Hello,

We hire out welding cells to small fabrication shops. We need a six-axis, hollow-wrist arc welding robot arm, complete with its pedestal, wire feeder, wire reel and torch. Please plan for 1,200 a year. It should be a middle-priced machine.

It must carry 6 kg at the tool flange, with the load's centre of mass up to 70 mm beyond the flange and 70 mm off its axis. The wrist centre must reach 1,445 mm from the turning axis. Customers weld on tables about 800 mm high, with a second station 90° round, and the swing between them should take no more than 1 s. The wire must return to the same spot within 0.1 mm, also after a torch neck is changed.

Welding is with 1.2 mm wire at 350 A, half the time on. Spools are 300 mm across, 100 mm wide, 15 kg, for a 50 mm spindle. Our cabinets supply 200 V three-phase motor current, 24 V and 5 V. Existing tools fit eight M4 screws on a 58 mm circle with a 68 mm spigot. Some arms will go on our own frames, which take four M16 screws on a 300 mm square.

Hirers are rough. Arms get driven into fixtures, and stand in spatter and grinding dust inside the fenced cell. A depot fitter must be able to find every axis's zero with simple gauges, and to change worn wrist leads and torch cables. No axis may drop when power fails. Between hires a machine may stand unplugged for three months and must still know its position.

The complete machine should weigh under 300 kg and its foot should fit a 650 mm square of concrete floor. The arm must come off its pedestal with a workshop hoist.

The maker is a general machine builder. There is no budget for dies or moulds, and assembly is by hand.

Regards

The designer's answer:

**1. What the load asks of the joints**

The payload's lever from the wrist centre is √(170² + 70²) = 184 mm, so it asks 6 × 9.81 × 0.184 = 10.8 N m of J5 and, with the wrist bent, of J4. The wrist's own weight adds about 1.5 N m. At J4 the one-sided forearm of decision 3 adds 8 × 9.81 × 0.06 = 4.7 N m, from its estimated mass and offset. This acts square to the bent wrist's 10.0 + 1.5 N m and adds to the 4.1 N m of the load's side offset, so J4 sees √(11.5² + 8.8²) = 14.5 N m. J6 sees 6 × 9.81 × 0.07 = 4.1 N m.

J2 is the hard one. With the arm stretched out level, the estimated masses times their levers come to about 42 kg m, or 410 N m.

**2. Reach and standing height**

The shoulder stands 160 mm in front of J1. The lower arm is 615 mm long, and the wrist lies 640 mm along and 200 mm above the elbow axis: 160 + 615 + √(640² + 200²) = 1,445 mm. A 600 mm pedestal puts the shoulder at 1,030 mm, 230 mm above the table, so the torch comes down on the work.

The pedestal is a 280 mm square tube with a 6 mm wall, chosen for stiffness. A hard start with the arm upright puts about 2 kN m on its foot, which is only 3.5 MPa.

**3. A clear way for the torch cable**

An outside cable would catch on fixtures. A forearm with two sides would carry the wrist well, but would shut the cable in. I put the forearm's beam on one side only. The 20 mm cable runs through a 30 mm bore at J4, crosses open space and drops through a 28 mm bore at J6. Its end, 27 mm across in its rubber cuff, passes both, so the cable can be drawn out whole.

**4. Shoulder and elbow drives**

J1 to J3 have bought cycloidal reducers with built-in main bearings.

| Axis | Motor, N m × ratio | Rated after losses, N m |
|---|---|---|
| J1 | 3.2 × 107.6 | 260 |
| J2 | 5.7 × 118 | 465, set by the reducer |
| J3 | 1.9 × 125 | 190 |

A linkage could keep J3's motor and reducer down at the shoulder. That would take 7.4 × 0.615 × 9.81 = 45 N m off J2, but the linkage would stop the forearm swinging over the back and add joints to wear. I keep the drive at the elbow and accept J2's small margin.

**5. Wrist motors kept back from the wrist**

A 100 mm long motor beside the 108 mm J6 housing would hit fixtures. The J5 and J6 motors therefore lie about 275 and 340 mm behind the wrist centre and drive by toothed belts. J4 and J5 use hollow strain wave units. J6's shaft passes through the J5 unit, and a bevel pair and a ring gear turn the flange. Rated torques are 18, 14 and 10 N m for J4, J5 and J6.

**6. Play at the wire**

A plain spur mesh at J6 would let the torch rock. A second, thin wheel on the ring gear is turned by six springs: 6 × 34 N × 0.028 m = 5.7 N m, above the 4.1 N m load. The bevel pair keeps 0.03 mm of play, about 0.04 mm at the wire.

A brazed collar with a dowel sets each torch neck's depth and angle. It can't set the bend, which repeats to 0.1° at best: 160 mm further on, that moves the wire 0.28 mm. Each bent neck, spares too, is therefore trued at its tip in a jig, not drawn yet, which adds handwork. The bevel pair's 0.04 mm leaves at most 0.06 mm between the old neck's tip and the new one's. Truing must therefore bring each within 0.03 mm of the jig's point, and the error that remains must be tested. The dowel sits only 13.5 mm off the neck's axis, the wire about 127 mm: 0.01 mm of play there moves the wire 0.09 mm. A locator without play must replace it.

**7. Welding current kept out of the bearings**

350 A for half the time heats like 350 × √0.5 = 247 A without a break. A single 95 mm² cable is too stiff to twist through J1's short 46 mm bore. There the current divides among sixteen 6 mm² leads, 15.6 A each at 250 A. Above the turret one 95 mm² cable runs outside in clamps.

The feeder stands on a 10 mm acetal plate, and the torch hangs from a laminate insulator.

**8. Leads that bend and can be changed**

The arm's leads lie loose in a soft 38 mm sleeve past J2 and J3. The wrist motors' leads coil on a drum at J4. They are a separate harness that plugs in at the elbow, so it can be changed alone.

**9. Surviving a collision**

A 25 mm steel pin stops J1. The drive's 780 N m peak gives 5.9 kN at 132 mm radius. With a 56 mm lever that is about 220 MPa, which S355 bears. An overrun at full speed bends the pin, which is then driven out and replaced with the turret lifted off the base. That is cheaper than a cracked turret, but whether the iron socket and lug outlast the pin must be worked out.

J1 to J5 have matching notches in both links that accept a straight 6 mm key only at zero. J6 takes a 4 mm pin.

**10. Materials and processes at 1,200 a year**

- Base and turret are sand-cast iron. They stay low, where their weight does not load J2.
- Lower arm, elbow, forearm and wrist body are sand-cast A356. Iron is 2.7 times as dense, and J2 has little torque to spare.
- Die casting would need dies that the brief rules out. Sand needs 1.5° of draft, cores for the hollows and typically 3 mm on machined faces.
- Flat covers and sheet brackets are laser-cut, with bends where needed. Shafts, spur gears and most torch parts are turned, and the gears then hobbed; the torch bracket is milled and the neck is bent, then trued.
- Motors, reducers, bearings, seals, belts, feeder and shock sensor are bought.

**Order of assembly**

1. Weld the pedestal, then machine its top.
2. Press the cable tube into the base. Fit seals, stop pin and J1 reducer to the turret, and join the two.
3. Fit the J1 motor, the J2 drive and the lower arm, then the J3 reducer, the elbow and the J3 motor.
4. Fit the J4 unit, belt, motor and hub.
5. Thread the tested harness, close its split grommets, and add the forearm.
6. Build the J6 gears on the bench, winding the sprung wheel before its pinion goes in. Fit the wrist, then its motors and belts.
7. Add feeder, covers and welding cable.
8. Lift the arm on to the pedestal by three M12 eyes. True the torch neck in its jig, fit torch and reel, close the split boot round the cable's end, and set the zeros.

**Service**

- Torch cable: take off the split boot at the torch, release both ends and draw it through. Close the boot round the new cable's end.
- Wrist leads: draw out the torch cable, open the elbow and forearm covers, take off the forearm and unplug the coil.
- Grease: J1 to J3 have threaded filling and drain ports.

**Check against the brief**

| Target | Verdict |
|---|---|
| 6 kg at the stated offset | Met by calculation only when held still: in the worst pose, J2 needs about 410 of 465 N m, J3 135 of 190, J4 14.5 of 18, J5 12.3 of 14, J6 4.1 of 10. Starts and stops must be added |
| 1,445 mm reach | Met |
| 800 mm table | Met, shoulder at 1,030 mm |
| 90° in 1 s | Met by estimate: 780 N m on about 60 kg m², with the arm stretched out, gives 13 rad/s², so about 0.7 s with the 240°/s limit |
| 0.1 mm return, also after a neck change | To be tested; missed after a neck change unless truing leaves less than 0.03 mm on each neck and the locator has no play |
| 350 A at half duty, 1.2 mm wire | Wire met, 1.6 mm liner. Current not shown: 247 of 250 A leaves 1%; heating of leads, torch cable and neck to be calculated and tested |
| Spool, flange and frame fits | Met: 50 mm hub; eight M4 on 58 mm, 68 mm spigot; four M16 holes on 300 mm |
| Cabinet supplies | Met: 200 V motors, 24 V brakes, 5 V encoders |
| Spatter and dust | Covers and shaft seals; to be tested |
| Driven into fixtures | Shock sensor at the torch, stop pin at J1; to be tested |
| Zero by simple gauges, leads changeable | Met: 6 mm key, 4 mm pin; 27 mm cable end in 28 mm bore |
| No axis drops | Not shown: all six motors have brakes, but J2's must hold 410 / 118 = 3.5 N m; every brake's rating must be checked |
| Three months unplugged | Met with fresh cells: two of 1.2 Ah at 0.6 mA at most last 4,000 h, 5.5 months. That covers one stand; renew them before a second |
| Under 300 kg | Met by estimate, 261 kg |
| Foot on 650 mm square | Met, 550 mm |
| Hoist | Met: about 125 kg on the most loaded eye, rated 340 kg straight up and 240 kg at 45° |
| No dies or moulds, hand assembly | Met: sand-cast, cut or machined; hours for 1,200 a year not worked out yet |
| Middle price | Not costed; parts and labour must be priced |

**Weak spots that stay open**

- J2 has about 12% torque in hand, and its motor runs at 4,720 of 5,000 rpm at full speed.
- At the ends of J2 and J3 the sleeve bends on about 40 mm; I would like 57 mm. The outlets must be re-angled to ease it, and its life must be tested.
- The cable connector's brass hexagon above the shock sensor is live. Left bare, it would rely on the cell's fence, which is no help to a fitter at the torch. A split rubber boot therefore closes over the brass between cuff and sensor once the cable is through, with a 6 mm wide slot for the sensor's leads. One fitted beforehand would jam those leads in the 28 mm bore. The boot guards only if the fitter puts it back after a cable change, so a guard that can't be left off is still needed.
- A load above 5.7 N m on J6 opens the sprung mesh.
- The one-sided forearm takes part of J4's torque, which leaves about 3.5 N m in hand in the worst pose.

design.py (build123d, millimetres) builds the pieces and their assembly, and ends with product, the parts list, where each made piece names the folder of its shop programs. Part 1 of 6:

FILE: design.py
"""Six-axis hollow-wrist arc welding robot, 6 kg, 1445 mm reach, on its pedestal, with feeder, reel and torch."""
import math
from dataclasses import dataclass, replace
from functools import cache

from build123d import *


# ---------------------------------------------------------------- axes and pose
PEDESTAL_HEIGHT = 600
SHOULDER_X, SHOULDER_Z = 160, 430
ARM_LENGTH = 615
ELBOW_OFFSET = 200
FOREARM_LENGTH = 640
FLANGE_DROP = 100
ARM_LEAN = 27  # lower arm, back from upright
FOREARM_RISE = 25  # forearm, up from level
DRAFT = 1.5
LEAN = math.tan(math.radians(DRAFT))

# Each link has its own frame: x forward, y along J2, z up when the lower arm is upright and the forearm level.
BASE = Pos(0, 0, PEDESTAL_HEIGHT)
ARM = BASE * Pos(SHOULDER_X, 0, SHOULDER_Z) * Rot(0, -ARM_LEAN, 0)
ELBOW = ARM * Pos(0, 0, ARM_LENGTH) * Rot(0, ARM_LEAN - FOREARM_RISE, 0)
FOREARM = ELBOW * Pos(0, 0, ELBOW_OFFSET)
WRIST = FOREARM * Pos(FOREARM_LENGTH, 0, 0) * Rot(0, FOREARM_RISE, 0)

# ---------------------------------------------------------------- standards and datum faces
PITCH = {3: 0.5, 4: 0.7, 5: 0.8, 6: 1, 8: 1.25, 10: 1.5, 12: 1.75, 16: 2}
CLEARANCE = {3: 3.4, 4: 4.5, 5: 5.5, 6: 6.6, 8: 9, 10: 11, 12: 14, 16: 18}
CAP_HEAD = {3: (5.5, 2.5), 4: (7, 3), 5: (8.5, 4), 6: (10, 5), 8: (13, 6), 10: (16, 8), 12: (18, 10), 16: (24, 14)}  # ISO 4762: head, key
COUNTERSUNK_HEAD = 2.24  # ISO 10642, in diameters
WASHER = {5: (10, 1), 6: (12, 1.6), 8: (16, 1.6)}  # ISO 7089, 300 HV: they bring a 12.9 screw's pressure on cast aluminium down to 210 MPa
GAUGE_KEY, NOTCH_DEPTH = 6, 2  # zero marks
J1_NOTCH, J2_NOTCH, J3_NOTCH, J4_NOTCH, J5_NOTCH = (155, 182), (76, 98), (63, 84), (76, 90), (43, 61)
LEAD_IN = 0.5
FIT = 0.04  # a spigot is so much under its bore
LARGE_FIT = 0.1  # and the two largest bores so much over
BACKLASH = 0.06
BEND_RADIUS = 9  # in plate


def top(z, x=0, y=0):
    return Plane((x, y, z), (1, 0, 0), (0, 0, 1))


def under(z, x=0, y=0):
    return Plane((x, y, z), (1, 0, 0), (0, 0, -1))


def near(y, x=0, z=0):
    return Plane((x, y, z), (1, 0, 0), (0, -1, 0))


def far(y, x=0, z=0):
    return Plane((x, y, z), (1, 0, 0), (0, 1, 0))


def front(x, y=0, z=0):
    return Plane((x, y, z), (0, 1, 0), (1, 0, 0))


def rear(x, y=0, z=0):
    return Plane((x, y, z), (0, -1, 0), (-1, 0, 0))


def slanted(at, angle):
    """A face that looks up, tipped forward about y by angle."""
    c, s = polar(1, angle)
    return Plane(at, (c, 0, -s), (s, 0, c))


def polar(r, angle):
    return r * math.cos(math.radians(angle)), r * math.sin(math.radians(angle))


def ring(pcd, count, start=0):
    return [polar(pcd / 2, start + 360 * k / count) for k in range(count)]


def grid(dx, dy, x=0, y=0):
    return [(x + i * dx / 2, y + j * dy / 2) for i, j in ((-1, -1), (1, -1), (1, 1), (-1, 1))]


def oblong(x0, x1, y0, y1, r):
    return [(x0, y0, r), (x1, y0, r), (x1, y1, r), (x0, y1, r)]


def square(side, r):
    return oblong(-side / 2, side / 2, -side / 2, side / 2, r)


def round_end(r, start, end, x=0, y=0):
    """Two corners whose radii make one arc about x, y, from the angle start to the angle end."""
    quarter = (end - start) / 4
    return [(x + u, y + v, r) for u, v in (polar(r / math.cos(math.radians(quarter)), start + k * quarter) for k in (1, 3))]


def on_tangent(r, angle, x, y=0):
    """The point at x on the line that touches, at angle, a circle about 0, y."""
    c, s = polar(1, angle)
    return x, y + (r - x * c) / s


def flipped(points):
    """The same points, seen from the other side of their face."""
    return [(p[0], -p[1], *p[2:]) for p in points]


def placed(link, face, points, piece):
    return [link * face.location * Pos(*p) * piece for p in points]


CENTRE = [(0, 0)]
FLIP = Rot(180, 0, 0)


# ---------------------------------------------------------------- machined features
@dataclass
class Pocket:
    """All above floor, to height, within a diameter or an outline. seat: a bore that locates, with a lead-in this far above the floor."""
    floor: Plane
    shape: object
    height: float
    points: tuple = ((0, 0),)
    seat: float = 0

    def cutter(self):
        if isinstance(self.shape, list):
            return Solid.extrude(outline(self.shape), (0, 0, self.height))
        r = self.shape / 2
        mouth = [(r, self.seat - LEAD_IN), (r + LEAD_IN, self.seat), (0, self.seat)] if self.seat else [(r, self.height), (0, self.height)]
        return spun([(0, 0), (r, 0), *mouth])


@dataclass
class Drilling:
    """Holes from the face down: d to depth, then the drill's point. thread: the tapped length of a thread d. mouth: the diameter of a countersink."""
    face: Plane
    points: list
    d: float
    depth: float
    thread: float = 0
    fine: float = 0
    reamed: bool = False
    mouth: float = 0
    point: float = 140

    @property
    def pitch(self):
        return self.fine or PITCH[self.d]

    @property
    def drill(self):
        return round(self.d - self.pitch + 0.01, 1) if self.thread else self.d

    def cutter(self):
        r, core = self.d / 2, self.drill / 2
        step = [(r, -self.thread), (core, -self.thread)] if self.thread else []
        lead = [(self.mouth / 2, 0), (r, r - self.mouth / 2)] if self.mouth else [(r, 0)]
        return spun([(0, 0), *lead, *step, (core, -self.depth), (0, -self.depth - core * math.tan(math.radians(90 - self.point / 2)))])


def tapped(face, points, m, length, fine=0):
    return Drilling(face, points, m, length + 2 * (fine or PITCH[m]), length, fine)


@dataclass
class Screws:
    """Cap screws m x length that clamp a thickness grip onto face. washer: diameter and thickness of a captive one."""
    face: Plane
    points: list
    m: int
    length: float
    grip: float
    washer: tuple = (0, 0)

    @property
    def reach(self):
        return self.length - self.washer[1] - self.grip + 2 * PITCH[self.m]

    def threads(self, face=None):
        return tapped(face or self.face, self.points, self.m, self.reach)

    def holes(self, face=None):
        return Drilling((face or self.face).offset(self.grip), self.points, CLEARANCE[self.m], self.grip + 0.5)

    @property
    def clearance(self):
        return self.points, CLEARANCE[self.m]

    @property
    def seat(self):
        """Under the head of a single screw, looking down its shank."""
        return self.face.offset(self.grip).location * FLIP

    def counterbores(self, height, face=None):
        return Pocket((face or self.face).offset(self.grip), max(CAP_HEAD[self.m][0], self.washer[0]) + 1, height, self.points)

    def placed(self, link):
        return placed(link, self.face.offset(self.grip), self.points, make_cap_screw(self.m, self.length, self.washer))


@dataclass
class Dowels:
    """Pins d x length that are pressed half way into face, and clock the piece that is put on it. Blind holes are only just deep enough, so that a pin cannot wander."""
    face: Plane
    points: list
    d: int = 4
    length: int = 8

    def seats(self, face=None):
        return Drilling(face or self.face, self.points, self.d, self.length / 2 + 0.6, reamed=True)

    def holes(self, face=None):
        face = face or self.face
        return replace(self.seats(Plane(face.origin, face.x_dir, -face.z_dir)), points=flipped(self.points))

    def through(self, face, thickness):
        return replace(self.seats(face), depth=thickness + 1)

    def placed(self, link):
        return placed(link, self.face.offset(-self.length / 2), self.points, make_ring(0, self.d, self.length))

    @property
    def turned_over(self):
        """The same pins, pressed into the piece that is put on."""
        return replace(self, face=Plane(self.face.origin, self.face.x_dir, -self.face.z_dir), points=flipped(self.points))

    @property
    def first(self):
        return replace(self, points=self.points[:1])

    @property
    def last_place(self):
        """Its x points away from the face's origin."""
        x, y = self.points[-1]
        return self.face.location * Pos(x, y) * Rot(0, 0, math.degrees(math.atan2(y, x)))


def zero_notch(face, radii, angle):
    """A notch across a joint's rim. Both links have it between the same radii, so a straight gauge key goes home only when the axis stands at zero."""
    return Pocket(face.offset(-NOTCH_DEPTH), turned_by(oblong(*radii, -GAUGE_KEY / 2, GAUGE_KEY / 2, GAUGE_KEY / 2), angle), NOTCH_DEPTH)


def machine(*features):
    """Takes pockets and holes out of the part that is being built."""
    cutters = [cutter for f in features for cutter in placed(Pos(), f.floor if isinstance(f, Pocket) else f.face, f.points, f.cutter())]
    if cutters:
        add(cutters, mode=Mode.SUBTRACT)


# ---------------------------------------------------------------- sketches and bodies
def outline(corners):
    """A face through corners (x, y) or (x, y, radius)."""
    points, turns = [Vector(*c[:2]) for c in corners], []
    for k, (p, corner) in enumerate(zip(points, corners)):
        r = corner[2] if len(corner) > 2 else 0
        a, b = (points[k - 1] - p).normalized(), (points[(k + 1) % len(points)] - p).normalized()
        half = math.radians(a.get_angle(b)) / 2
        turns.append((p + a * (r / math.tan(half)), p + (a + b).normalized() * (r / math.sin(half) - r), p + b * (r / math.tan(half))) if r else (p,))
    edges = []
    for before, turn in zip(turns[-1:] + turns, turns):
        if (turn[0] - before[-1]).length > 1e-6:
            edges.append(Edge.make_line(before[-1], turn[0]))
        if len(turn) > 1:
            edges.append(Edge.make_three_point_arc(*turn))
    face = Face(Wire(edges))
    return face if face.normal_at().Z > 0 else outline(corners[::-1])


def spun(profile, face=Plane.XY):
    """A body of revolution about the face's normal, from corners (radius, height) or (radius, height, fillet)."""
    return face * Solid.revolve(Plane.XZ * outline(profile), 360, Axis.Z)


def rod(face, d, length):
    return Solid.make_cylinder(d / 2, length, face)


def slab(face, corners, height):
    return face * Solid.extrude(outline(corners), (0, 0, height))


def boss(face, corners, height, edge=0, draft=DRAFT):
    """A drafted block that stands on face, its crown rounded by edge."""
    with BuildPart(mode=Mode.PRIVATE) as block:
        extrude(outline(corners), height, taper=draft)
        if edge:
            fillet(block.faces().sort_by(Axis.Z)[-1].edges(), edge)
    return face * block.part.solid()


def cushion(face, shape, height, edges, draft=0):
    """A block that stands on face, from corners or a sketch, its foot and its crown rounded by edges."""
    with BuildPart(mode=Mode.PRIVATE) as block:
        extrude(outline(shape) if isinstance(shape, list) else shape, height, taper=draft)
        for end, r in zip((0, -1), edges):
            fillet(block.faces().sort_by(Axis.Z)[end].edges(), r)
    return face * block.part.solid()


def eased(rows, count):
    """Rows at even steps, on curves that pass through the given ones and never overshoot them."""
    rates = [[(v - u) / (b[0] - a[0]) for u, v in zip(a, b)] for a, b in zip(rows, rows[1:])]
    slopes = [rates[0], *([2 * p * q / (p + q) if p * q > 0 else 0 for p, q in zip(a, b)] for a, b in zip(rates, rates[1:])), rates[-1]]
    for i in range(count):
        s = rows[0][0] + (rows[-1][0] - rows[0][0]) * i / (count - 1)
        k = max(j for j in range(len(rates)) if rows[j][0] <= s)
        h = rows[k + 1][0] - rows[k][0]
        t = (s - rows[k][0]) / h
        yield [(1 + 2 * t) * (1 - t) ** 2 * a + t * (1 - t) ** 2 * h * p + t * t * (3 - 2 * t) * b + t * t * (t - 1) * h * q
               for a, b, p, q in zip(rows[k], rows[k + 1], slopes[k], slopes[k + 1])]


def sculpted(face, rows):
    """A loft along the face's normal, drafted both ways from v = 0.
    Rows: (height, u0, u1, v0, v1, radius at v0, radius at v1), then the radius at u0, v1 if that differs."""
    sections = []
    for h, u0, u1, v0, v1, r0, *r1 in eased(rows, 2 * len(rows) + 1):
        corners = [(u0 - v0 * LEAN, v0, r0), (u1 + v0 * LEAN, v0, r0), (u1, 0), (u1 - v1 * LEAN, v1, r1[0]), (u0 + v1 * LEAN, v1, r1[-1]), (u0, 0)]
        sections.append(face.offset(h) * outline(corners).outer_wire())
    return Solid.make_loft(sections)


def flowing(*poles):
    """A smooth curve from the first pole to the last, which rounds off those between."""
    spans = len(poles) - 3
    return Edge.make_bspline(poles, [0, 0, 0, *range(spans + 1), spans, spans, spans], 3)


def blend(part, body, radius):
    """Adds a body to the part that is being built, with a fillet where the two meet."""
    before = part.part
    add(body)
    fillet(new_edges(before, body, combined=part.part), radius)


def drum(face, r, h0, h1, edges=(0, 0)):
    """A cast drum that lies in the parting: its ends fall away both ways along the face's x, and are rounded by edges."""
    side = r + 5
    roof = [(0, h0), (side, h0 + side * LEAN), (side, h1 - side * LEAN), (0, h1), (-side, h1 - side * LEAN), (-side, h0 + side * LEAN)]
    with BuildPart(mode=Mode.PRIVATE) as body:
        add(spun([(0, h0 - 0.1), (r, h0 - 0.1, edges[0]), (r, h1 + 0.1, edges[1]), (0, h1 + 0.1)], Plane((0, 0, 0), (0, 1, 0))))
        add(slab(near(side), roof, 2 * side), mode=Mode.INTERSECT)
    return face * body.part.solid()


def edged(profile, size=LEAD_IN):
    """The profile with a chamfer on every square outside corner."""
    turn = math.copysign(1, sum(a[0] * b[1] - b[0] * a[1] for a, b in zip(profile, profile[1:] + profile[:1])))
    corners = []
    for before, corner, after in zip(profile[-1:] + profile, profile, profile[1:] + profile[:1]):
        p = Vector(*corner[:2])
        a, b = Vector(*before[:2]) - p, Vector(*after[:2]) - p
        square = len(corner) == 2 and p.X > 0 and abs(a.dot(b)) < 1e-6 and turn * b.cross(a).Z > 0 and min(a.length, b.length) > 2 * size
        corners += [tuple(p + way.normalized() * size)[:2] for way in (a, b)] if square else [corner]
    return corners


def turn(profile, size=LEAD_IN):
    """Revolves a profile (radius, height), its edges chamfered, into the part that is being built."""
    revolve(Plane.XZ * outline(edged(profile, size)), Axis.Z)


def tube(bore, d, z0, z1):
    return [(bore / 2, z0), (d / 2, z0), (d / 2, z1), (bore / 2, z1)]


def disc(d):
    return square(d, d / 2)


def plate(corners, thickness, *holes):
    """A flat blank with holes (points, diameter or outline), into the part that is being built."""
    extrude(outline(corners), thickness)
    machine(*(Pocket(top(0), shape, thickness, points) for points, shape in holes))


def bent_flange(face, thickness, leg, width, radius=BEND_RADIUS):
    """A square bend and its leg: the sheet arrives along the face's x between v = 0 and thickness, and turns toward +v."""
    r = radius + thickness
    return slab(face, [(0, 0), (r, 0, r), (r, r + leg), (radius, r + leg), (radius, thickness, radius), (0, thickness)], width)


def turned_by(points, angle, x=0, y=0):
    c, s = polar(1, angle)
    return [(x + p[0] * c - p[1] * s, y + p[0] * s + p[1] * c, *p[2:]) for p in points]


def flank(module, teeth, backlash):
    """One flank of a 20 degree involute tooth, root to tip: radius and half angle."""
    pitch, alpha = module * teeth / 2, math.radians(20)
    base, root, tip = pitch * math.cos(alpha), pitch - 1.25 * module, pitch + module
    half = (math.pi * module / 2 - backlash) / (2 * pitch) + math.tan(alpha) - alpha
    radii = [max(base, root), (2 * max(base, root) + tip) / 3, tip]
    rolls = [(r, math.acos(min(base / r, 1))) for r in [root] * (root < base) + radii]
    return [(r, math.degrees(half - math.tan(a) + a)) for r, a in rolls]


def cut_teeth(module, teeth, z0, z1):
    """Takes the gaps of a spur gear out of the part that is being built; a tooth stands on +x."""
    left, right = [[Vector(polar(r, 180 / teeth + way * (180 / teeth - a))) for r, a in flank(module, teeth, BACKLASH)] for way in (1, -1)]
    edges = [Edge.make_three_point_arc(*side[-3:]) for side in (left, right)]
    for path in ([*left[-3::-1], *right[:-2]], [left[-1], left[-1] * 1.1, right[-1] * 1.1, right[-1]]):
        edges += [Edge.make_line(a, b) for a, b in zip(path, path[1:])]
    with Locations((0, 0, z0)), PolarLocations(0, teeth):
        add(Solid.extrude(Face(Wire(edges)), (0, 0, z1 - z0)), mode=Mode.SUBTRACT)


# ---------------------------------------------------------------- base
STOCK = 3  # left on cast faces that are machined
FOOT_PITCH, FOOT_RADIUS, FOOT_HEIGHT = 300, 30, 24  # four 18 mm holes for M16
BASE_FLOOR, BASE_TOP, BASE_RADIUS = 7, 149, 168
FOOT_FLANK = [(162, 29, 0), (178, 14.5, 50), (246, 6.5, 26)]  # radius, angle from the foot's middle, fillet
BASE_FEET = [(*polar(r, 45 + 90 * k + way * a), f) for k in range(4) for way in (-1, 1) for r, a, f in FOOT_FLANK[::-way]]
FOOT_SECTION = [(0, 0), (260, 0), (260, FOOT_HEIGHT + 2), (BASE_RADIUS - 2, FOOT_HEIGHT + 2, 12), (BASE_RADIUS - 2, 2 * FOOT_HEIGHT), (0, 2 * FOOT_HEIGHT)]
BASE_BOX = [(-268, -128, 10), (-124, -128, 120), (-62, -149), (-40, 100), (-114, 112), (-151, 88, 36), (-268, 88, 10)]  # its sides sweep into the drum
BASE_BOX_TOP, PANEL_X = 142, -262
BASE_BOX_ROOM, BASE_BOX_MOUTH = oblong(-76, 116, 21, 133, 10), oblong(-64, 104, 30, 122, 10)
BATTERY_X, BATTERY_TOP, BATTERY_FLOOR = -224, 162, 128
BATTERY_TOWER, BATTERY_WELL = oblong(-36, 36, -66, 66, 8), oblong(-28, 28, -53, 53, 8)
DECK_UNDER, DECK_TOP = 24, 44
BASE_ROOM = [(0, DECK_TOP + 6), (96, DECK_TOP + 6), (100, DECK_TOP + 1, 4), (155, DECK_TOP + 1, 8), (158, BASE_TOP + 10), (0, BASE_TOP + 10)]
BASE_CELLAR = [(0, 0), (148, 0), (146, DECK_UNDER + 8, 6), (100, DECK_UNDER + 8, 6), (90, DECK_UNDER - 2, 6), (0, DECK_UNDER - 2)]
HARNESS_PAD_X, HARNESS_PAD = -166, oblong(-14, 14, 30, 108, 6)
CABLE_TROUGH, TROUGH_TOP = oblong(-215, 44, -44, 44, 30), 36
# J1's end stop: a tapered pin under the turret meets a low lug in the base at 171 degrees either way. A stalled drive stresses it to 220 MPa.
J1_STOP_LUG, J1_LUG_TOP = [(-161, -13), (-116, -8, 4), (-116, 8, 4), (-161, 13)], 70
LUG_PLINTH, PLINTH_TOP = [(-160, -20), (-150, -54), (-90, -54, 12), (-90, 54, 12), (-150, 54), (-160, 20)], 52
SCREW_RIB, SCREW_RIB_TOP = oblong(-162, -150, -14, 14, 3), 104  # behind the harness pad
J1_STOP, J1_STOP_BOSS, STOP_SOCKET, J1_BUFFER = under(120, 132), oblong(106, 149, -26, 26, 12), (25, 44), (16.1, 22, 16)
# J1's grease goes in over the centre wheel, down through the reducer, and out through the base's far wall
DRAIN_RADIUS, DRAIN_ANGLE, DRAIN_Z = 64, 67.5, 33
DRAIN_RIB = turned_by(oblong(80, 160, -11, 11, 4), DRAIN_ANGLE)


@cache
def base_skin():
    floor = top(BASE_FLOOR - 2)
    with BuildPart() as base:
        add(spun([(0, BASE_FLOOR - 2), (BASE_RADIUS, BASE_FLOOR - 2), (BASE_RADIUS - 3, BASE_TOP + STOCK), (0, BASE_TOP + STOCK)]))
        add(boss(floor, BASE_BOX, BASE_BOX_TOP - BASE_FLOOR + 2, 6))
        add(boss(floor, BASE_FEET, 2 * FOOT_HEIGHT) & spun(FOOT_SECTION))
        add(boss(top(BASE_BOX_TOP - 10, BATTERY_X), BATTERY_TOWER, BATTERY_TOP - BASE_BOX_TOP + 12))
        with GridLocations(FOOT_PITCH, FOOT_PITCH, 2, 2):
            add(spun([(0, -STOCK), (FOOT_RADIUS - 3, -STOCK), (FOOT_RADIUS - 2, BASE_FLOOR), (0, BASE_FLOOR)]))
    return base.part


@cache
def base_box_room():
    with BuildPart() as room:
        add(slab(rear(-100), BASE_BOX_ROOM, -PANEL_X - 114))
        add(rod(top(0), 2 * BASE_RADIUS - 6, BASE_TOP), mode=Mode.SUBTRACT)
        add(slab(top(BATTERY_FLOOR - 10, BATTERY_X), BATTERY_TOWER, 30), mode=Mode.SUBTRACT)
        add(slab(rear(HARNESS_PAD_X + 8), HARNESS_PAD, 10), mode=Mode.SUBTRACT)
        add(slab(rear(PANEL_X + 16), BASE_BOX_MOUTH, 26))
    return room.part


def base_hollows():
    ribs = [boss(top(DECK_TOP), corners, z - DECK_TOP) for corners, z in ((J1_STOP_LUG, J1_LUG_TOP), (LUG_PLINTH, PLINTH_TOP), (SCREW_RIB, SCREW_RIB_TOP))]
    cellar = spun(BASE_CELLAR) - boss(under(DRAIN_Z + 1), flipped(DRAIN_RIB), 11, 3)
    return [spun(BASE_ROOM) - ribs, cellar, boss(top(0), CABLE_TROUGH, TROUGH_TOP, 6), boss(under(BATTERY_TOP + 4, BATTERY_X), BATTERY_WELL, BATTERY_TOP - BATTERY_FLOOR + 2)]


@cache
def base_casting():
    with BuildPart() as base:
        add(base_skin())
        for room in (*base_hollows(), base_box_room()):
            add(room, mode=Mode.SUBTRACT)
    return base.part


# ---------------------------------------------------------------- turret
SKIRT_RADIUS, SKIRT_Z, TURRET_RADIUS, TURRET_TOP = 178, 153, 162, 292
J1_MODULE, J1_PINION_TEETH, J1_WHEEL_TEETH, J1_WHEEL_WIDTH = 1.5, 26, 86, 10
J1_FLANGE_Z, J1_MOTOR_Z, J1_MOTOR_X = 89, 131, -J1_MODULE * (J1_PINION_TEETH + J1_WHEEL_TEETH) / 2
MOTOR_Y, CARRIER_Y, HOUSING_Y, HUB_Y = -4, -28, -70, -72  # faces of the J2 and J3 drives
SHOULDER_RADIUS = 92
TURRET_TUB = [(0, 116), (64, 116), (66, 102), (86, 102), (88, J1_FLANGE_Z - STOCK), (114, J1_FLANGE_Z - STOCK), (116, 123, 8), (151, 124, 8), (153, SKIRT_Z),
              (SKIRT_RADIUS, SKIRT_Z), (SKIRT_RADIUS - 1, 178, 6), (TURRET_RADIUS - 2, 185), (0, 185)]
TURRET_DRUM = [(0, 160), (TURRET_RADIUS + 2, 160), (TURRET_RADIUS - 1, 300), (0, 300)]
TURRET_DECK = [(-200, 150), (200, 150), (200, 203), (41, TURRET_TOP + STOCK, 40), (-200, TURRET_TOP + STOCK)]  # from the side: it falls away round the tower
TURRET_ROOM = [(0, J1_MOTOR_Z - 1), (145, J1_MOTOR_Z - 1, 3), (146, 180), (154, 195, 10), (153, TURRET_TOP - 19, 6), (144, TURRET_TOP - 12), (144, TURRET_TOP + 20), (0, TURRET_TOP + 20)]
# Rows: height, rear, front, near side, far side, radius of the corners and of the far front one.
TOWER = [(160, 46, 167, -69, 104, 16, 96), (225, 46, 169, -69, 108, 16, 100), (275, 50, 177, -69, 104, 16, 96), (305, 58, 190, -69, 66, 15, 56),
         (335, 66, 208, -68, 28, 13, 22), (365, 72, 228, -68, 8, 11, 8), (410, 76, 246, -67, 4, 8, 4)]
TOWER_ROOM = [(214, 60, 138, -60, 70, 10, 66), (276, 61, 163, -60, 80, 10, 74), (300, 67, 176, -59, 54, 10, 46), (328, 74, 192, -59, 20, 10, 14), (366, 82, 198, -59, -12, 8, 8)]
SIDE_BOX_Y = -176
SIDE_BOX = [(-94, 184, 40), (90, 184, 36), (124, 214, 26), (124, 251, 24), (37, 301, 50), (-36, 301, 70), (-94, 280, 26)]
SIDE_BOX_ROOM = [(-83, 195, 28), (85, 195, 24), (113, 220, 14), (113, 243, 10), (30, 291, 30), (-34, 291, 50), (-83, 272, 16)]
SIDE_BOX_MOUTH = [(-76, 203, 20), (78, 203, 12), (105, 226, 8), (105, 241, 8), (32, 283, 12), (-34, 283, 20), (-76, 266, 10)]
TERMINAL = near(-112, -136, 244)
TERMINAL_BLOCK, TERMINAL_ROOM = oblong(-37, 60, -42, 44, 18), oblong(-25, 60, -28, 30, 10)
SLEEVE, SLEEVE_HOLE = 38, 46  # the arm harness's guard
TURRET_OUTLET = slanted((80, -140, 275), 30)
J2_STOP = slanted((154, -100, 236), 68)
GRIP_WEB_Y, GRIP_WEB = -84, oblong(-22, 46, 218, 296, 10)
TURRET_GRIP, J2_LEAD_GRIP = near(GRIP_WEB_Y, 12, 248), top(280, 62, 118)
J2_LEAD_BOSS, J2_LEAD_WALL = 46, 8
REEL_PAD_Y, REEL_PAD = 168, oblong(-62, 22, 200, 268, 10)
# Three M12 eye bolts, 340 kg each, carry the robot; the one on the shoulder takes 125 of its 160 kg.
NEAR_LIFTING_POINT, FAR_LIFTING_POINT = top(284, -70, -159), top(TURRET_TOP, -50, 138)
SHOULDER_LIFTING_POINT = top(SHOULDER_Z + SHOULDER_RADIUS + 1, SHOULDER_X, -36)


def drive_housing(r, x=0, z=0):
    return spun([(0, 0), (r + 1, 0), (r - 1, STOCK - HOUSING_Y), (0, STOCK - HOUSING_Y)], near(0, x, z))


def sleeve_port(face):
    r = SLEEVE_HOLE / 2
    return spun([(0, -16), (r, -16), (r, 0), (r + 3, 0), (r + 5, 10), (0, 10)], face)


def drive_recess(r, x=0, z=0):
    return spun([(0, 34), (r - 30, 34), (r - 28, 53), (r - 16, 53), (r - 14, 80), (0, 80)], near(0, x, z))


def tower(rows):
    return Solid.make_loft([top(z) * outline([(x0, y0, r), (x1, y0, r), (x1, y1, sweep), (x0, y1, min(r, sweep))]).outer_wire()
                            for z, x0, x1, y0, y1, r, sweep in eased(rows, 2 * len(rows) + 1)])


@cache
def turret_skin():
    with BuildPart() as turret:
        add(spun(TURRET_DRUM))
        add(slab(near(200), TURRET_DECK, 400), mode=Mode.INTERSECT)
        fillet(turret.faces().filter_by(GeomType.CONE).edges().filter_by(lambda edge: edge.bounding_box().min.Z > TURRET_DRUM[0][1] + 1), 13)
        blend(turret, cushion(near(-60), SIDE_BOX, STOCK - 60 - SIDE_BOX_Y, (12, 10)), 20)
        blend(turret, cushion(TERMINAL.offset(-92), TERMINAL_BLOCK, 92 + STOCK, (10, 8)), 12)
        blend(turret, tower(TOWER), 16)
        blend(turret, spun([(0, -56), (22, -56), (19, 0, 6), (0, 0)], J2_STOP), 8)
        add(spun(TURRET_TUB, top(0).rotated((0, 0, 90))))
        add(drive_housing(SHOULDER_RADIUS, SHOULDER_X, SHOULDER_Z))
        add(spun([(0, -26), (25, -26), (22, 2, 4), (0, 2)], J2_LEAD_GRIP))
        add(slab(near(REEL_PAD_Y + 2), REEL_PAD, 30))
        add(boss(under(128), J1_STOP_BOSS, 130 - J1_STOP.origin.Z))
        add(spun([(0, -8), (28, -8), (14, 2), (0, 2)], SHOULDER_LIFTING_POINT))
    return turret.part


@cache
def turret_room():
    with BuildPart() as room:
        add(spun(TURRET_ROOM))
        add(slab(top(TURRET_TOP - 9), [(26, 200), (26, -45, 8), (-32, -45, 20), (-62, -75, 20), (-62, -200), (200, -200), (200, 200)], 40), mode=Mode.SUBTRACT)  # fixed deck
        add(slab(top(J1_MOTOR_Z - 5, J1_MOTOR_X), square(100, 14), 5 + STOCK), mode=Mode.SUBTRACT)  # motor pad
        add(slab(top(120), oblong(52, 200, -71, -61, 0), 160), mode=Mode.SUBTRACT)  # rib under the tower
        add(boss(J1_STOP.reverse(), oblong(-26, 30, -28, 28, 18), STOP_SOCKET[1] + 8, 5), mode=Mode.SUBTRACT)  # round the stop pin's socket
        add(slab(TERMINAL.offset(-12), oblong(-40, 44, -58, 80, 4), 60), mode=Mode.SUBTRACT)
        add(slab(near(REEL_PAD_Y), REEL_PAD, 28), mode=Mode.SUBTRACT)
        add(slab(TURRET_OUTLET.offset(-12), oblong(-52, 120, -60, 320, 0), 70), mode=Mode.SUBTRACT)  # sloping deck
        add(tower(TOWER_ROOM))
        add(rod(near(40, SHOULDER_X, SHOULDER_Z), 2 * SHOULDER_RADIUS - 4, 120), mode=Mode.SUBTRACT)
        add(spun([(0, -64), (15, -64), (11, -12, 8), (0, -12)], J2_STOP))
        add(rod(J2_LEAD_GRIP.offset(-J2_LEAD_WALL), J2_LEAD_BOSS, 16), mode=Mode.SUBTRACT)  # round the grommet
        add(rod(J2_LEAD_GRIP.offset(-J2_LEAD_WALL - 16), 36, 16))  # under the grommet
        add([slab(near(-72), SIDE_BOX_ROOM, 93), slab(near(-160), SIDE_BOX_MOUTH, 30)])
        add(sleeve_port(TURRET_OUTLET))
        add(slab(TERMINAL.offset(-66), TERMINAL_ROOM, 54))
        add(slab(near(GRIP_WEB_Y + 10), GRIP_WEB, 12), mode=Mode.SUBTRACT)
        add([rod(face.offset(-32), 25, 32 + 2 * STOCK) for face in (NEAR_LIFTING_POINT, FAR_LIFTING_POINT)], mode=Mode.SUBTRACT)  # round the lifting threads
    return room.part


@cache
def turret_casting():
    with BuildPart() as turret:
        add(turret_skin())
        add([turret_room(), drive_recess(SHOULDER_RADIUS, SHOULDER_X, SHOULDER_Z)], mode=Mode.SUBTRACT)
    return turret.part


# ---------------------------------------------------------------- lower arm
ALONG_ARM = Plane((0, 0, 0), (0, -1, 0), (0, 0, 1))  # u outward, v forward
HUB_RADII, HUB_FACES, ARM_SIDES, ARM_EDGES = (82, 72), (105, 102), (-97, 24), (10, 8)  # edges: outer and inner
HUB_ARCS = (188, 388), (-25, 170)  # the flanks leave the hubs at these angles
ARM_OUTLINE = [*round_end(HUB_RADII[0], *HUB_ARCS[0]), (*on_tangent(HUB_RADII[0], HUB_ARCS[0][1], ARM_SIDES[1]), 150),
               (*on_tangent(HUB_RADII[1], HUB_ARCS[1][0], ARM_SIDES[1], ARM_LENGTH), 200), *round_end(HUB_RADII[1], *HUB_ARCS[1], 0, ARM_LENGTH),
               (*on_tangent(HUB_RADII[1], HUB_ARCS[1][1], ARM_SIDES[0], ARM_LENGTH), 500), (*on_tangent(HUB_RADII[0], HUB_ARCS[0][0], ARM_SIDES[0]), 500)]
ARM_COVER_Y, CHANNEL_Y, CHANNEL_X = -176, -131, -36
# The harness lies in a channel between two ridges, which part and sink into the hubs: it bends there on a wide, smooth flare.
# Rows: height; back, crest and floor, outward; rear and front lip; run of the channel's walls.
ARM_ROWS = [(-90, 67, 105, 105, -60, 50, 26), (-45, 67, 105, 105, -62, 56, 26), (0, 67, 109, 105, -66, 60, 28), (45, 67, 131, 107, -70, 46, 26), (85, 69, 162, 115, -74, 24, 16),
            (125, 84, 178, 125, -74, 7, 6), (170, 90, 181, 132, -73, 1, 2), (308, 93, 181, 133, -72, 0, 2), (445, 90, 181, 132, -73, 1, 2), (492, 84, 178, 126, -73, 7, 6),
            (538, 69, 154, 113, -67, 23, 15), (578, 67, 133, 105, -60, 40, 20), (615, 67, 120, 102, -55, 51, 22), (655, 67, 109, 101, -48, 48, 20), (695, 67, 96, 96, -42, 42, 18)]
ARM_ROOM = [(88, 80, 107, -83, 34, 8, 8), (125, 92, 117, -87, 20, 8, 8), (170, 98, 125, -89, 16, 8, 8), (308, 100, 125, -89, 16, 8, 8), (445, 98, 125, -89, 16, 8, 8),
            (492, 92, 118, -86, 14, 8, 8), (535, 80, 106, -78, 28, 8, 8)]
CORE_WINDOWS = [(CHANNEL_X, z) for z in (180, 245, 370, 435)]
BUFFER_X, BUFFER_Y, BUFFER_Z = 40, -96, (174, 498)


def arm_section(z, back, crest, floor, rear_lip, front_lip, run):
    reach, lip, cove = 110, 7, 15
    outer = flowing((crest, -reach), *[(crest, rear_lip - k * lip) for k in (2, 1, 0)], (floor, rear_lip + run), (floor, rear_lip + run + cove),
                    (floor, front_lip - run - cove), (floor, front_lip - run), *[(crest, front_lip + k * lip) for k in (0, 1, 2)], (crest, reach))
    inner = flowing(*[(back + abs(v) * LEAN, v) for v in (reach, 6, 3, 0, -3, -6, -reach)])
    return ALONG_ARM.offset(z) * Wire([outer, Edge.make_line(outer @ 1, inner @ 0), inner, Edge.make_line(inner @ 1, outer @ 0)])


@cache
def lower_arm_skin():
    with BuildPart() as arm:
        add(Solid.make_loft([arm_section(*row) for row in eased(ARM_ROWS, 2 * len(ARM_ROWS) + 1)]))
        add(slab(near(0), ARM_OUTLINE, 200), mode=Mode.INTERSECT)
        for side, r in zip(arm.faces().filter_by(GeomType.BSPLINE).sort_by(Axis.Y), ARM_EDGES):
            fillet(side.edges(), r)
        for z in BUFFER_Z:
            add(spun([(0, -14), (16, -14, 8), (19, 0), (17, BUFFER_X + 2), (0, BUFFER_X + 2)], front(0, BUFFER_Y, z)))
    return arm.part


@cache
def lower_arm_room():
    with BuildPart() as room:
        add(sculpted(ALONG_ARM, ARM_ROOM))
        add([rod(near(CHANNEL_Y + 12, *p), 32, 24) for p in CORE_WINDOWS])
    return room.part


@cache
def lower_arm_casting():
    with BuildPart() as arm:
        add(lower_arm_skin())
        add(lower_arm_room(), mode=Mode.SUBTRACT)
    return arm.part


# ---------------------------------------------------------------- elbow housing
ELBOW_RADIUS, BARREL_RADIUS = 76, 82
BARREL_REAR, BARREL_FRONT, J4_SEAT = 98, 206, 155
J4_CENTRES = 120.2
J4_MOTOR_Z, J4_WALL = ELBOW_OFFSET - J4_CENTRES, (118, 126)
BULGE_RADIUS, WAIST_RADIUS = 40, 80
ALONG_FOREARM = Plane((0, 0, 0), (0, 0, 1), (1, 0, 0))  # u up, v toward the near side
NECK_ARC, NECK_SIDES = (168, 317), (-1, -67)  # its flanks leave the J3 housing at these angles
NECK = [*round_end(ELBOW_RADIUS, *NECK_ARC), (*on_tangent(ELBOW_RADIUS, NECK_ARC[1], 203), 64), (203, 225, 24), (102, 225, 24), (102, 103, 40), (*on_tangent(ELBOW_RADIUS, NECK_ARC[0], -55.8), 22)]
NECK_ROOM = [(*on_tangent(ELBOW_RADIUS - 7, NECK_ARC[1], 40), 10), (*on_tangent(ELBOW_RADIUS - 7, NECK_ARC[1], 196), 56), (196, 165, 10), (110, 165, 10), (110, 95, 46), (24, 95, 10)]
ELBOW_BOX_Y = -158
ELBOW_BOX = [(98, 161, 36), (151, 102, 30), (211, 102, 42), (211, 289, 18), (126, 289, 40), (98, 265, 22)]
ELBOW_BOX_ROOM = [(115, 163, 8), (155, 119, 12), (193, 119, 24), (193, 270, 8), (134, 270, 20), (115, 254, 8)]
J3_LEAD_GRIP = far(48, 149, 103)
COIL_INLET = near(-78, 181, ELBOW_OFFSET + 54)
ELBOW_INLET = slanted((126, -126, 135), -132)
J3_STOP_LEDGE = [(98, 75, 16), (199, 75, 58), (199, 205, 16), (110, 205, 16)]
LEDGE_ROOM = [(130, 84, 10), (190, 84, 48), (190, 160, 10), (130, 160, 10)]
FEEDER_PAD_Z = 100


def barrel_section():
    """The J4 barrel and the motor's bulge under it, joined by a waist."""
    with BuildSketch(mode=Mode.PRIVATE) as section:
        for z, r in ((ELBOW_OFFSET, BARREL_RADIUS), (J4_MOTOR_Z, BULGE_RADIUS)):
            with Locations((0, z)):
                Circle(r)
        fillet(section.vertices().filter_by_position(Axis.Y, J4_MOTOR_Z + 1, ELBOW_OFFSET - 1), WAIST_RADIUS)
    return section.face()


@cache
def elbow_skin():
    with BuildPart() as elbow:
        add(cushion(near(NECK_SIDES[0]), NECK, NECK_SIDES[0] - NECK_SIDES[1], (16, 14)))
        blend(elbow, boss(near(-40), J3_STOP_LEDGE, 59, 9, 1), 12)
        blend(elbow, cushion(front(BARREL_REAR - 4), barrel_section(), BARREL_FRONT - BARREL_REAR + 7, (16, 4)), 14)
        blend(elbow, cushion(near(12), ELBOW_BOX, 12 + STOCK - ELBOW_BOX_Y, (12, 9), 1), 10)
        blend(elbow, spun([(0, -24), (25, -24), (24, 2, 5), (0, 2)], J3_LEAD_GRIP), 6)
        add(rod(near(-30), 2 * ELBOW_RADIUS, STOCK - 30 - HOUSING_Y))
    return elbow.part


@cache
def elbow_room():
    with BuildPart() as room:
        add(cushion(near(NECK_SIDES[0] - 7), NECK_ROOM, NECK_SIDES[0] - NECK_SIDES[1] - 14, (9, 7)))
        add(slab(near(-64), ELBOW_BOX_ROOM, 100))
        add(sleeve_port(ELBOW_INLET))
        add([boss(near(-30), LEDGE_ROOM, 62, 5), slab(near(32), oblong(130, 188, 84, 140, 8), 50), rod(J3_LEAD_GRIP.offset(-25), 36, 19.6)])  # the leads' way across
        add(rod(near(20), 2 * ELBOW_RADIUS - 4, 120), mode=Mode.SUBTRACT)
        add(rod(front(80, 0, ELBOW_OFFSET), 2 * BARREL_RADIUS - 2, 140), mode=Mode.SUBTRACT)
        add(slab(front(J4_WALL[0]), oblong(-63, 70, 0, 160, 0), 10), mode=Mode.SUBTRACT)
        add(slab(COIL_INLET.offset(-20), oblong(-14, 22, -20, 20, 4), 22), mode=Mode.SUBTRACT)
        add(slab(front(103), [(-29, 51, 27), (29, 51, 27), (35, ELBOW_OFFSET), (-35, ELBOW_OFFSET)], J4_WALL[0] - 103))  # belt way
        add(spun([(0, 90), (55, 90), (55, J4_SEAT + STOCK), (72, J4_SEAT + STOCK), (72, 214), (0, 214)], front(0, 0, ELBOW_OFFSET)))
        add(rod(front(J4_WALL[1] + 2, 0, J4_MOTOR_Z), 62, 86))
    return room.part


@cache
def elbow_casting():
    with BuildPart() as elbow:
        add(elbow_skin())
        add([elbow_room(), drive_recess(ELBOW_RADIUS + 5)], mode=Mode.SUBTRACT)
    return elbow.part


# ---------------------------------------------------------------- forearm
ROOT_X, ROOT_RADIUS, ROOT_WALL = 208, 77, 14
ROOT_LUG = oblong(ROOT_X - 3, ROOT_X + 12, ROOT_RADIUS - 8, BARREL_RADIUS + 1, 3)  # carries the zero notch out to the barrel's rim
BELLY = [(222, -73, 66, -70, 73, 62, 62), (262, -76, 66, -64, 76, 58, 56), (295, -64, 66, -54, 76, 46, 44), (335, -28, 66, -44, 76, 32, 26), (374, 16, 66, -28, 74, 16, 14)]
BEAM_Y, RIM_Y, BEAM_END = -64, -102, 52
BEAM_REAR, BEAM_KNEES = 241, ((385, 21), (425, 133))
HUMP, HUMP_Y = oblong(242, 402, 32, 131, 20), 34
HUMP_ROOM = oblong(254, 391, 43, 120, 12)
MOTOR_FLOOR_Y, BEAM_FLOOR_Y, J5_WALL_Y = -80, -71, -89
BELT_SLOPE, J5_CENTRES, J6_CENTRES = 14.5, 283.5, 349.2
J5_MOTOR_AT, J6_MOTOR_AT = [(FOREARM_LENGTH - polar(c, BELT_SLOPE)[0], polar(c, BELT_SLOPE)[1]) for c in (J5_CENTRES, J6_CENTRES)]
HATCH_Y, HATCH = -80, [(240, -28, 8), (330, -28, 30), (362, 16, 6), (240, 28, 6)]
HATCH_MOUTH = [(256, -17, 6), (318, -17, 14), (332, 5, 4), (256, 13, 6)]
TUNNEL_RADIUS = 31


def beam_corners(inset=0):
    """The cranked outline of the forearm's beam and its cover, drawn in by inset."""
    r, x = BEAM_END - inset, BEAM_REAR + inset
    low, high = [(kx, kz + way * inset) for (kx, kz), way in zip(BEAM_KNEES, (1, -1))]
    a, b = [math.degrees(math.atan2(kz, kx - FOREARM_LENGTH) + way * math.acos(r / math.hypot(kx - FOREARM_LENGTH, kz))) for (kx, kz), way in ((low, 1), (high, -1))]
    quarter = (b - a + 360) / 4
    nose = [(FOREARM_LENGTH + u, v, r) for u, v in (polar(r / math.cos(math.radians(quarter)), a + k * quarter) for k in (1, 3))]
    return [(x, 36 + inset, 10), (*low, 150), *nose, (*high, 80), (x, high[1], 12)]


@cache
def forearm_skin():
    with BuildPart() as forearm:
        add(drum(front(0), ROOT_RADIUS, ROOT_X - 5, ROOT_X + 30, (0, 6)))
        add([boss(near(0), ROOT_LUG, 9, 2), boss(far(0), flipped(ROOT_LUG), 9, 2)])
        add(sculpted(ALONG_FOREARM, BELLY))
        add(boss(near(HUMP_Y + 42), oblong(242, 420, 23, 140, 10), 40), mode=Mode.SUBTRACT)
        add(slab(near(HUMP_Y + 2), HUMP, HUMP_Y + 2 - MOTOR_FLOOR_Y))
        add(boss(far(RIM_Y - 2), flipped(beam_corners()), BEAM_Y - RIM_Y + 2, 5))
        add(rod(near(BEAM_Y + 2, FOREARM_LENGTH), 2 * BEAM_END + 2, 28))
        add(slab(near(-40), HATCH, 2 - 40 - HATCH_Y))
    return forearm.part


@cache
def forearm_room():
    with BuildPart() as room:
        add(sculpted(ALONG_FOREARM, [(ROOT_X + ROOT_WALL + 2, -66, 56, -62, 65, 54, 54), (262, -69, 58, -56, 68, 50, 50), (292, -57, 58, -47, 68, 40, 38), (335, -17, 58, -35, 68, 24, 20)]))
        add(slab(near(HUMP_Y + 41), oblong(235, 420, 16, 140, 12), 53), mode=Mode.SUBTRACT)
        add(slab(near(HUMP_Y + 10), HUMP_ROOM, HUMP_Y + 10 - BEAM_FLOOR_Y))
        add(slab(near(-45), HATCH_MOUTH, 45))
        add(rod(front(ROOT_X), 2 * TUNNEL_RADIUS + 12, 220), mode=Mode.SUBTRACT)
        for x, z in (J5_MOTOR_AT, J6_MOTOR_AT):
            add(slab(near(-60, x, z), oblong(-32, 23, -21.5, 21.5, 3), 30))
    return room.part


@cache
def belt_room():
    with BuildPart() as room:
        add(boss(far(RIM_Y - 3), flipped(beam_corners(11)), BEAM_FLOOR_Y - RIM_Y + 3, 3))
        add(slab(near(-60), oblong(230, 398, 0, 140, 0), 2 - 60 - MOTOR_FLOOR_Y), mode=Mode.SUBTRACT)
        add(rod(near(-60, FOREARM_LENGTH), 2 * BEAM_END, -60 - J5_WALL_Y), mode=Mode.SUBTRACT)
    return room.part


def cable_tunnel():
    return rod(front(ROOT_X + ROOT_WALL + 2), 2 * TUNNEL_RADIUS, 190)


@cache
def forearm_casting():
    with BuildPart() as forearm:
        add(forearm_skin())
        for room in (forearm_room(), belt_room(), cable_tunnel()):
            add(room, mode=Mode.SUBTRACT)
    return forearm.part

# ---------------------------------------------------------------- wrist body
WRIST_FACE_Y, J5_OUTPUT_Y = -63, -61
J6_RADIUS, J6_TOP, J6_SPLIT = 54, -40, -62


@cache
def wrist_skin():
    with BuildPart() as wrist:
        add(spun([(0, 15), (31, 20, 20), (48, 31, 12), (50, 60), (0, 60)], near(0)))
        add(drum(near(0), 51, 56, 4 - WRIST_FACE_Y))
        add(drum(top(0), J6_RADIUS, J6_SPLIT - 4, J6_TOP, (0, 7)))
        add(sculpted(ALONG_ARM, [(J6_SPLIT + 4, 10, 44, -28, 28, 12, 12), (-42, 14, 58, -38, 38, 13, 13), (-14, 28, 59, -42, 42, 10, 10)]))
        add(drum(top(0, 0, -42), 15, J6_SPLIT - 3, -30))
    return wrist.part


def wrist_room():
    return drum(near(0), 19, 25, 100)


# ---------------------------------------------------------------- standard parts
def hexagon(across_flats):
    return ring(across_flats / math.cos(math.radians(30)), 6)


@cache
def make_cap_screw(m, length, washer):
    (head, key), (d, t) = CAP_HEAD[m], washer
    collar = [(d / 2, 0), (d / 2, t)] if t else []
    with BuildPart() as screw:
        turn([(0, t - length), (m / 2, t - length), (m / 2, 0), *collar, (head / 2, t), (head / 2, t + m), (0, t + m)], 0.3 if t else min(m / 10, 0.6))
        machine(Pocket(top(t + 0.45 * m), hexagon(key), m))
    return screw.part


def make_countersunk_screw(m, length):
    r = COUNTERSUNK_HEAD * m / 2
    with BuildPart() as screw:
        turn([(0, -length), (m / 2, -length), (m / 2, m / 2 - r), (r, 0), (0, 0)], m / 10)
        machine(Pocket(top(-0.44 * m), hexagon(m - 2), m))
    return screw.part


def make_end_washer(bore, d, thickness, m):
    with BuildPart() as washer:
        turn(tube(0, d, 0, thickness), 0.3)
        machine(Drilling(top(thickness), CENTRE, bore, thickness, mouth=COUNTERSUNK_HEAD * m))
    return washer.part


@cache
def make_conical_washer(bore, d, thickness, height):
    with BuildPart() as washer:
        turn([(bore / 2, height - thickness), (d / 2, 0), (d / 2, thickness), (bore / 2, height)])
    return washer.part


@cache
def make_hexagon_plug():
    with BuildPart() as plug:
        add(slab(top(2), hexagon(13), 6))
        turn(tube(0, GREASE_PLUG[0], -GREASE_PLUG[1], 3))
    return plug.part


@cache
def make_set_screw(m, length):
    with BuildPart() as screw:
        turn(tube(0, m, -length, 0), 0.3)
        machine(Pocket(top(-m / 2), hexagon(m / 2), m))
    return screw.part


@cache
def make_ring(bore, d, length):
    """Washers, spacers, shims and pins."""
    with BuildPart() as part:
        turn(tube(bore, d, 0, length), min(0.2, (d - bore) / 8))
    return part.part


@cache
def make_nut(m):
    across_flats, height = {8: (13, 6.8), 12: (18, 10.8)}[m]  # ISO 4032
    with BuildPart() as nut:
        plate(hexagon(across_flats), height, (CENTRE, m))
    return nut.part


@cache
def make_anchor_stud():
    with BuildPart() as stud:
        turn(tube(0, 12, -ANCHOR_LENGTH, 0))
    return stud.part


@cache
def make_shaft_seal(shaft, d, width):
    r, rim = shaft / 2, d / 2
    with BuildPart() as seal:
        turn([(r + 1, 0), (rim, 0), (rim, width), (rim - 1.5, width), (rim - 1.5, 1.5), (r + 2.5, 1.5), (r + 2.5, width - 1), (r, width - 1), (r, width - 2)], 0.3)
    return seal.part


def make_circlip(groove, thickness, width, lug):
    """DIN 471, as it sits in its groove."""
    r = groove / 2
    with BuildPart() as clip:
        with BuildSketch():
            with Locations((0, 0.2 * width)):
                Circle(r + 0.8 * width)
            add(outline(oblong(-1.5 * lug, 1.5 * lug, 1 - r - lug, 0, 2)))
            Circle(r, mode=Mode.SUBTRACT)
            add(outline(oblong(-lug / 2, lug / 2, -groove, 0, 0)), mode=Mode.SUBTRACT)
            with Locations(*turned_by(ring(2 * lug, 2), 0, 0, -r - 2)):
                Circle(lug / 4, mode=Mode.SUBTRACT)
        extrude(amount=thickness)
    return clip.part


def make_wave_washer(bore, d, thickness, height):
    """Three waves, at their working height."""
    wave = (height - thickness) / 2
    rims = [Edge.make_spline([(*polar(size / 2, a), wave + polar(wave, 3 * a)[0]) for a in range(0, 360, 10)], periodic=True) for size in (bore, d)]
    with BuildPart() as washer:
        extrude(Face.make_surface_from_curves(*rims), thickness, (0, 0, 1))
    return washer.part


@cache
def make_race(size, inner):
    """A ring of a miniature ball bearing."""
    bore, d, width = size
    with BuildPart() as race:
        add(make_ring(*size))
        with Locations((0, 0, width / 2)):
            Torus((d if inner else bore) / 2 + 0.5, 1.2, mode=Mode.SUBTRACT if inner else Mode.ADD)
    return race.part


def make_o_ring(bore, cord):
    with BuildPart() as o_ring:
        Torus((bore + cord) / 2, cord / 2)
    return o_ring.part


@cache
def make_grip(bore, d, length, wall):
    """A split rubber bush that grips a bundle over length; its bead snaps behind a wall with a hole of diameter d."""
    r = d / 2
    with BuildPart() as grip:
        turn([(bore / 2, -length), (r - 2, -wall - 2.5), (r - 0.5, -wall - 2.5), (r + 0.8, -wall - 0.8), (r + 0.8, -wall), (r, -wall), (r, 0), (r + 2, 0), (r + 2, 2), (bore / 2, 2)])
    return grip.part


def clip_centre(d):
    return d / 2 + 8, 0, d / 2 + 1.5


@cache
def make_p_clip(d):
    x, _, z = clip_centre(d)
    with BuildPart() as clip:
        plate([(-6, -7.5, 4), (x, -7.5), (x, 7.5), (-6, 7.5, 4)], 2, (CENTRE, CLEARANCE[5]))
        add(rod(near(7.5, x, z), d + 2.8, 15))
        add(rod(near(7.5, x, z), d, 15), mode=Mode.SUBTRACT)
    return clip.part


WELD_CABLE = 19  # 95 mm2 to EN 50525-2-81, with its sleeve
SADDLE_FOOT, SADDLE_HOLES = 2, [(-18, 0), (18, 0)]


@cache
def make_saddle():
    r = WELD_CABLE / 2
    with BuildPart() as saddle:
        plate(oblong(-24, 24, -7, 7, 4), SADDLE_FOOT, (SADDLE_HOLES, CLEARANCE[4]))
        add(slab(near(7), [(-r - 2, 0), (r + 2, 0), (r + 2, 2 * r + 2, r + 2), (-r - 2, 2 * r + 2, r + 2)], 14))
        add(slab(near(7), [(-r, 0), (r, 0), (r, 2 * r, r), (-r, 2 * r, r)], 14), mode=Mode.SUBTRACT)
    return saddle.part


@cache
def make_buffer():
    with BuildPart() as buffer:
        turn([(0, -14), (4, -14), (4, 0), (17, 0), (17, 28, 3), (0, 28)])
    return buffer.part


# ---------------------------------------------------------------- servo motors, each with brake and absolute encoder
@dataclass(frozen=True)
class Servo:
    """The flange face lies on z = 0, the shaft points down, the sockets stand on +y."""
    size: float
    length: float
    spigot: float
    pcd: float
    m: int
    flange: float
    shaft: float
    shaft_length: float
    facing: int = 1  # the angled sockets are turned to +x or to -x
    shoulder: float = 0  # the shaft's diameter up to 3 mm from the flange, if it is stepped
    end_m: int = 5

    @property
    def journal(self):
        return (self.shoulder or self.shaft) / 2

    @property
    def end_thread(self):
        return tapped(under(-self.shaft_length), CENTRE, self.end_m, 14)

    @property
    def small(self):
        return self.size <= 40

    @property
    def holes(self):
        return ring(self.pcd, 2 if self.small else 4, 45)

    @property
    def sockets(self):
        """Mouth and way out of the power socket and of the encoder socket."""
        if self.small:
            return [((x, self.size / 2 + 4, 84), (0, 0, -1)) for x in (6, -6)]
        return [((14 * self.facing, self.size / 2 + 13, self.length - back), (self.facing, 0, 0)) for back in (62, 22)]


J1_SERVO = Servo(100, 146, 80, 115, 6, 10, 19, 20, shoulder=25, end_m=6)
J2_SERVO = Servo(130, 166, 110, 145, 8, 12, 22, 34, -1)
J3_SERVO = Servo(80, 170, 70, 90, 6, 8, 19, 34, -1)
WRIST_SERVO = Servo(40, 100, 30, 46, 4, 6, 8, 25)
J4_SERVO = replace(WRIST_SERVO, length=103)
KEY_WIDTH, KEY_HEIGHT = 6, 2.5
SMALL_KEY, SMALL_KEY_TOP = 3, 5.2  # DIN 6885, 3 x 3, on the 8 mm shafts


def key_outline(length):
    return oblong(-SMALL_KEY / 2, SMALL_KEY / 2, -length / 2, length / 2, SMALL_KEY / 2)


@cache
def make_motor(s):
    half, cap = s.size / 2, s.length - (22 if s.small else 36)
    with BuildPart() as motor:
        extrude(outline(oblong(-half, half, -half, half, s.size / 10)), cap)
        with BuildSketch(top(s.flange)):  # corner flutes for the screws
            with GridLocations(s.size, s.size, 2, 2):
                flute = s.size - 2 * polar(s.pcd / 2, 45)[0] + CAP_HEAD[s.m][0] + 3
                RectangleRounded(flute, flute, s.m)
        extrude(amount=cap, mode=Mode.SUBTRACT)
        for z in (s.flange + 8, cap - 0.28 * s.length):  # joints of the end shield, the stator and the brake
            with BuildSketch(top(z)):
                Rectangle(s.size + 2, s.size + 2)
                Rectangle(s.size - 1.6, s.size - 1.6, mode=Mode.SUBTRACT)
            extrude(amount=1, mode=Mode.SUBTRACT)
        turn([(0, cap), (half - 1, cap), (half - 2, s.length, s.size / 14), (0, s.length)])  # encoder cover
        turn(tube(0, s.spigot - FIT, -2.5, 0))
        machine(Pocket(top(0), CLEARANCE[s.m], s.flange, s.holes))
        for ((x, y, z), out), d in zip(s.sockets, (20, 14)):
            if s.small:
                add(slab(top(z, x, y), oblong(-5.5, 5.5, -8, 4, 1), 10))
            else:
                add([slab(top(z - d / 2 - 1, -2 * s.facing, y), oblong(-10, 10, -18, d / 2 + 1, 3), d + 2), rod(Plane((0, y, z), z_dir=out), d, abs(x))])
        add(spun([(0, -3), (s.journal + 0.1, -3), (s.journal + 0.1, 10), (0.5 * half + 0.4, 10), (0.5 * half + 0.4, cap - 8), (0, cap - 8)]), mode=Mode.SUBTRACT)
    return motor.part


@cache
def make_rotor(s):
    r, end = s.shaft / 2, s.length - (22 if s.small else 36) - 8.3
    step = [(r, -3), (s.journal, -3)] if s.shoulder else []
    with BuildPart() as rotor:
        turn([(0, -s.shaft_length), (r, -s.shaft_length), *step, (s.journal, 10.3), (s.size / 4, 10.3), (s.size / 4, end), (0, end)])
        if s.small:
            add(slab(front(SMALL_KEY_TOP - SMALL_KEY, 0, 9 - s.shaft_length), key_outline(16), SMALL_KEY))
        else:
            add(slab(front(r - 3), oblong(-KEY_WIDTH / 2, KEY_WIDTH / 2, 1 - s.shaft_length, -4, KEY_WIDTH / 2), 3 + KEY_HEIGHT))
            machine(s.end_thread)
    return rotor.part


# ---------------------------------------------------------------- pedestal
PEDESTAL_FOOT, FOOT_PLATE, PEDESTAL_TOP, TOP_PLATE, PLATE_CORNER = 550, 16, 370, 20, 4
COLUMN, COLUMN_WALL, COLUMN_CORNER = 280, 6, 12
COLUMN_LENGTH = PEDESTAL_HEIGHT - FOOT_PLATE - TOP_PLATE
COLUMN_VENT = Drilling(near(-COLUMN / 2, 116, 510), CENTRE, 10, COLUMN_WALL + 1)
ANCHORS, ANCHOR_LENGTH = [(225 * i, 225 * j) for i in (-1, 0, 1) for j in (-1, 0, 1) if i or j], FOOT_PLATE + 38  # the studs go on 110 into the concrete
FOOT_SCREWS = Screws(top(0), grid(FOOT_PITCH, FOOT_PITCH), 16, 45, FOOT_HEIGHT + 3)
FOOT_DOWELS = Dowels(top(0), ring(384, 2, 135), 8, 24)  # a round pin, and a diamond pin that only clocks the base
LEVELLING_THREADS = tapped(top(FOOT_PLATE), grid(300, 450), 10, FOOT_PLATE + 4)
HAND_HOLE = 200, 90  # for painting the inside
# The top is faced, drilled, reamed and tapped after welding.
TOP_STOCK, FACING_LANE = 2, oblong(-PEDESTAL_TOP / 2 - 2, PEDESTAL_TOP / 2 + 2, -64, 64, 1)
PEDESTAL_TOP_CUTS = {"seats": Pocket(top(TOP_PLATE), FACING_LANE, TOP_STOCK, ring(250, 2, 90)), "middle": Pocket(top(TOP_PLATE), FACING_LANE, TOP_STOCK),
                     "foot threads": tapped(top(TOP_PLATE), FOOT_SCREWS.points, 16, TOP_PLATE + 5), "dowel seats": FOOT_DOWELS.seats(top(TOP_PLATE))}


def make_pedestal_foot():
    with BuildPart() as foot:
        plate(square(PEDESTAL_FOOT, PLATE_CORNER), FOOT_PLATE, (ANCHORS, 16))
        machine(LEVELLING_THREADS)
    return foot.part


def make_pedestal_column():
    with BuildPart() as column:
        with BuildSketch():
            RectangleRounded(COLUMN, COLUMN, COLUMN_CORNER)
            offset(amount=-COLUMN_WALL, mode=Mode.SUBTRACT)
        extrude(amount=COLUMN_LENGTH)
        machine(COLUMN_VENT)
    return column.part


def pedestal_top_blank():
    with BuildPart() as blank:
        plate(square(PEDESTAL_TOP, PLATE_CORNER), TOP_PLATE + TOP_STOCK, (CENTRE, [(*corner, 20) for corner in grid(*HAND_HOLE)]))
    return blank.part


def make_pedestal_top():
    with BuildPart() as table:
        add(pedestal_top_blank())
        machine(*PEDESTAL_TOP_CUTS.values())
    return table.part


def make_diamond_pin(dowels):
    """Its head is relieved along x, the line to the round pin or spigot, and bears on two narrow lands."""
    d, half = dowels.d, dowels.length / 2
    with BuildPart() as pin:
        turn(tube(0, d, -half, half), d / 8)
        add(rod(top(1 - half), d + 0.012, half - 1))  # shank, m6
        add(spun(tube(0.875 * d, d + 1, 0, d / 10)), mode=Mode.SUBTRACT)  # grinding relief
        with PolarLocations(0, 2):
            add(slab(top(0), [(0.05 * d, -0.625 * d), (d, -0.625 * d), (d, 0.625 * d), (0.05 * d, 0.625 * d), (0.4 * d, 0)], half), mode=Mode.SUBTRACT)
    return pin.part
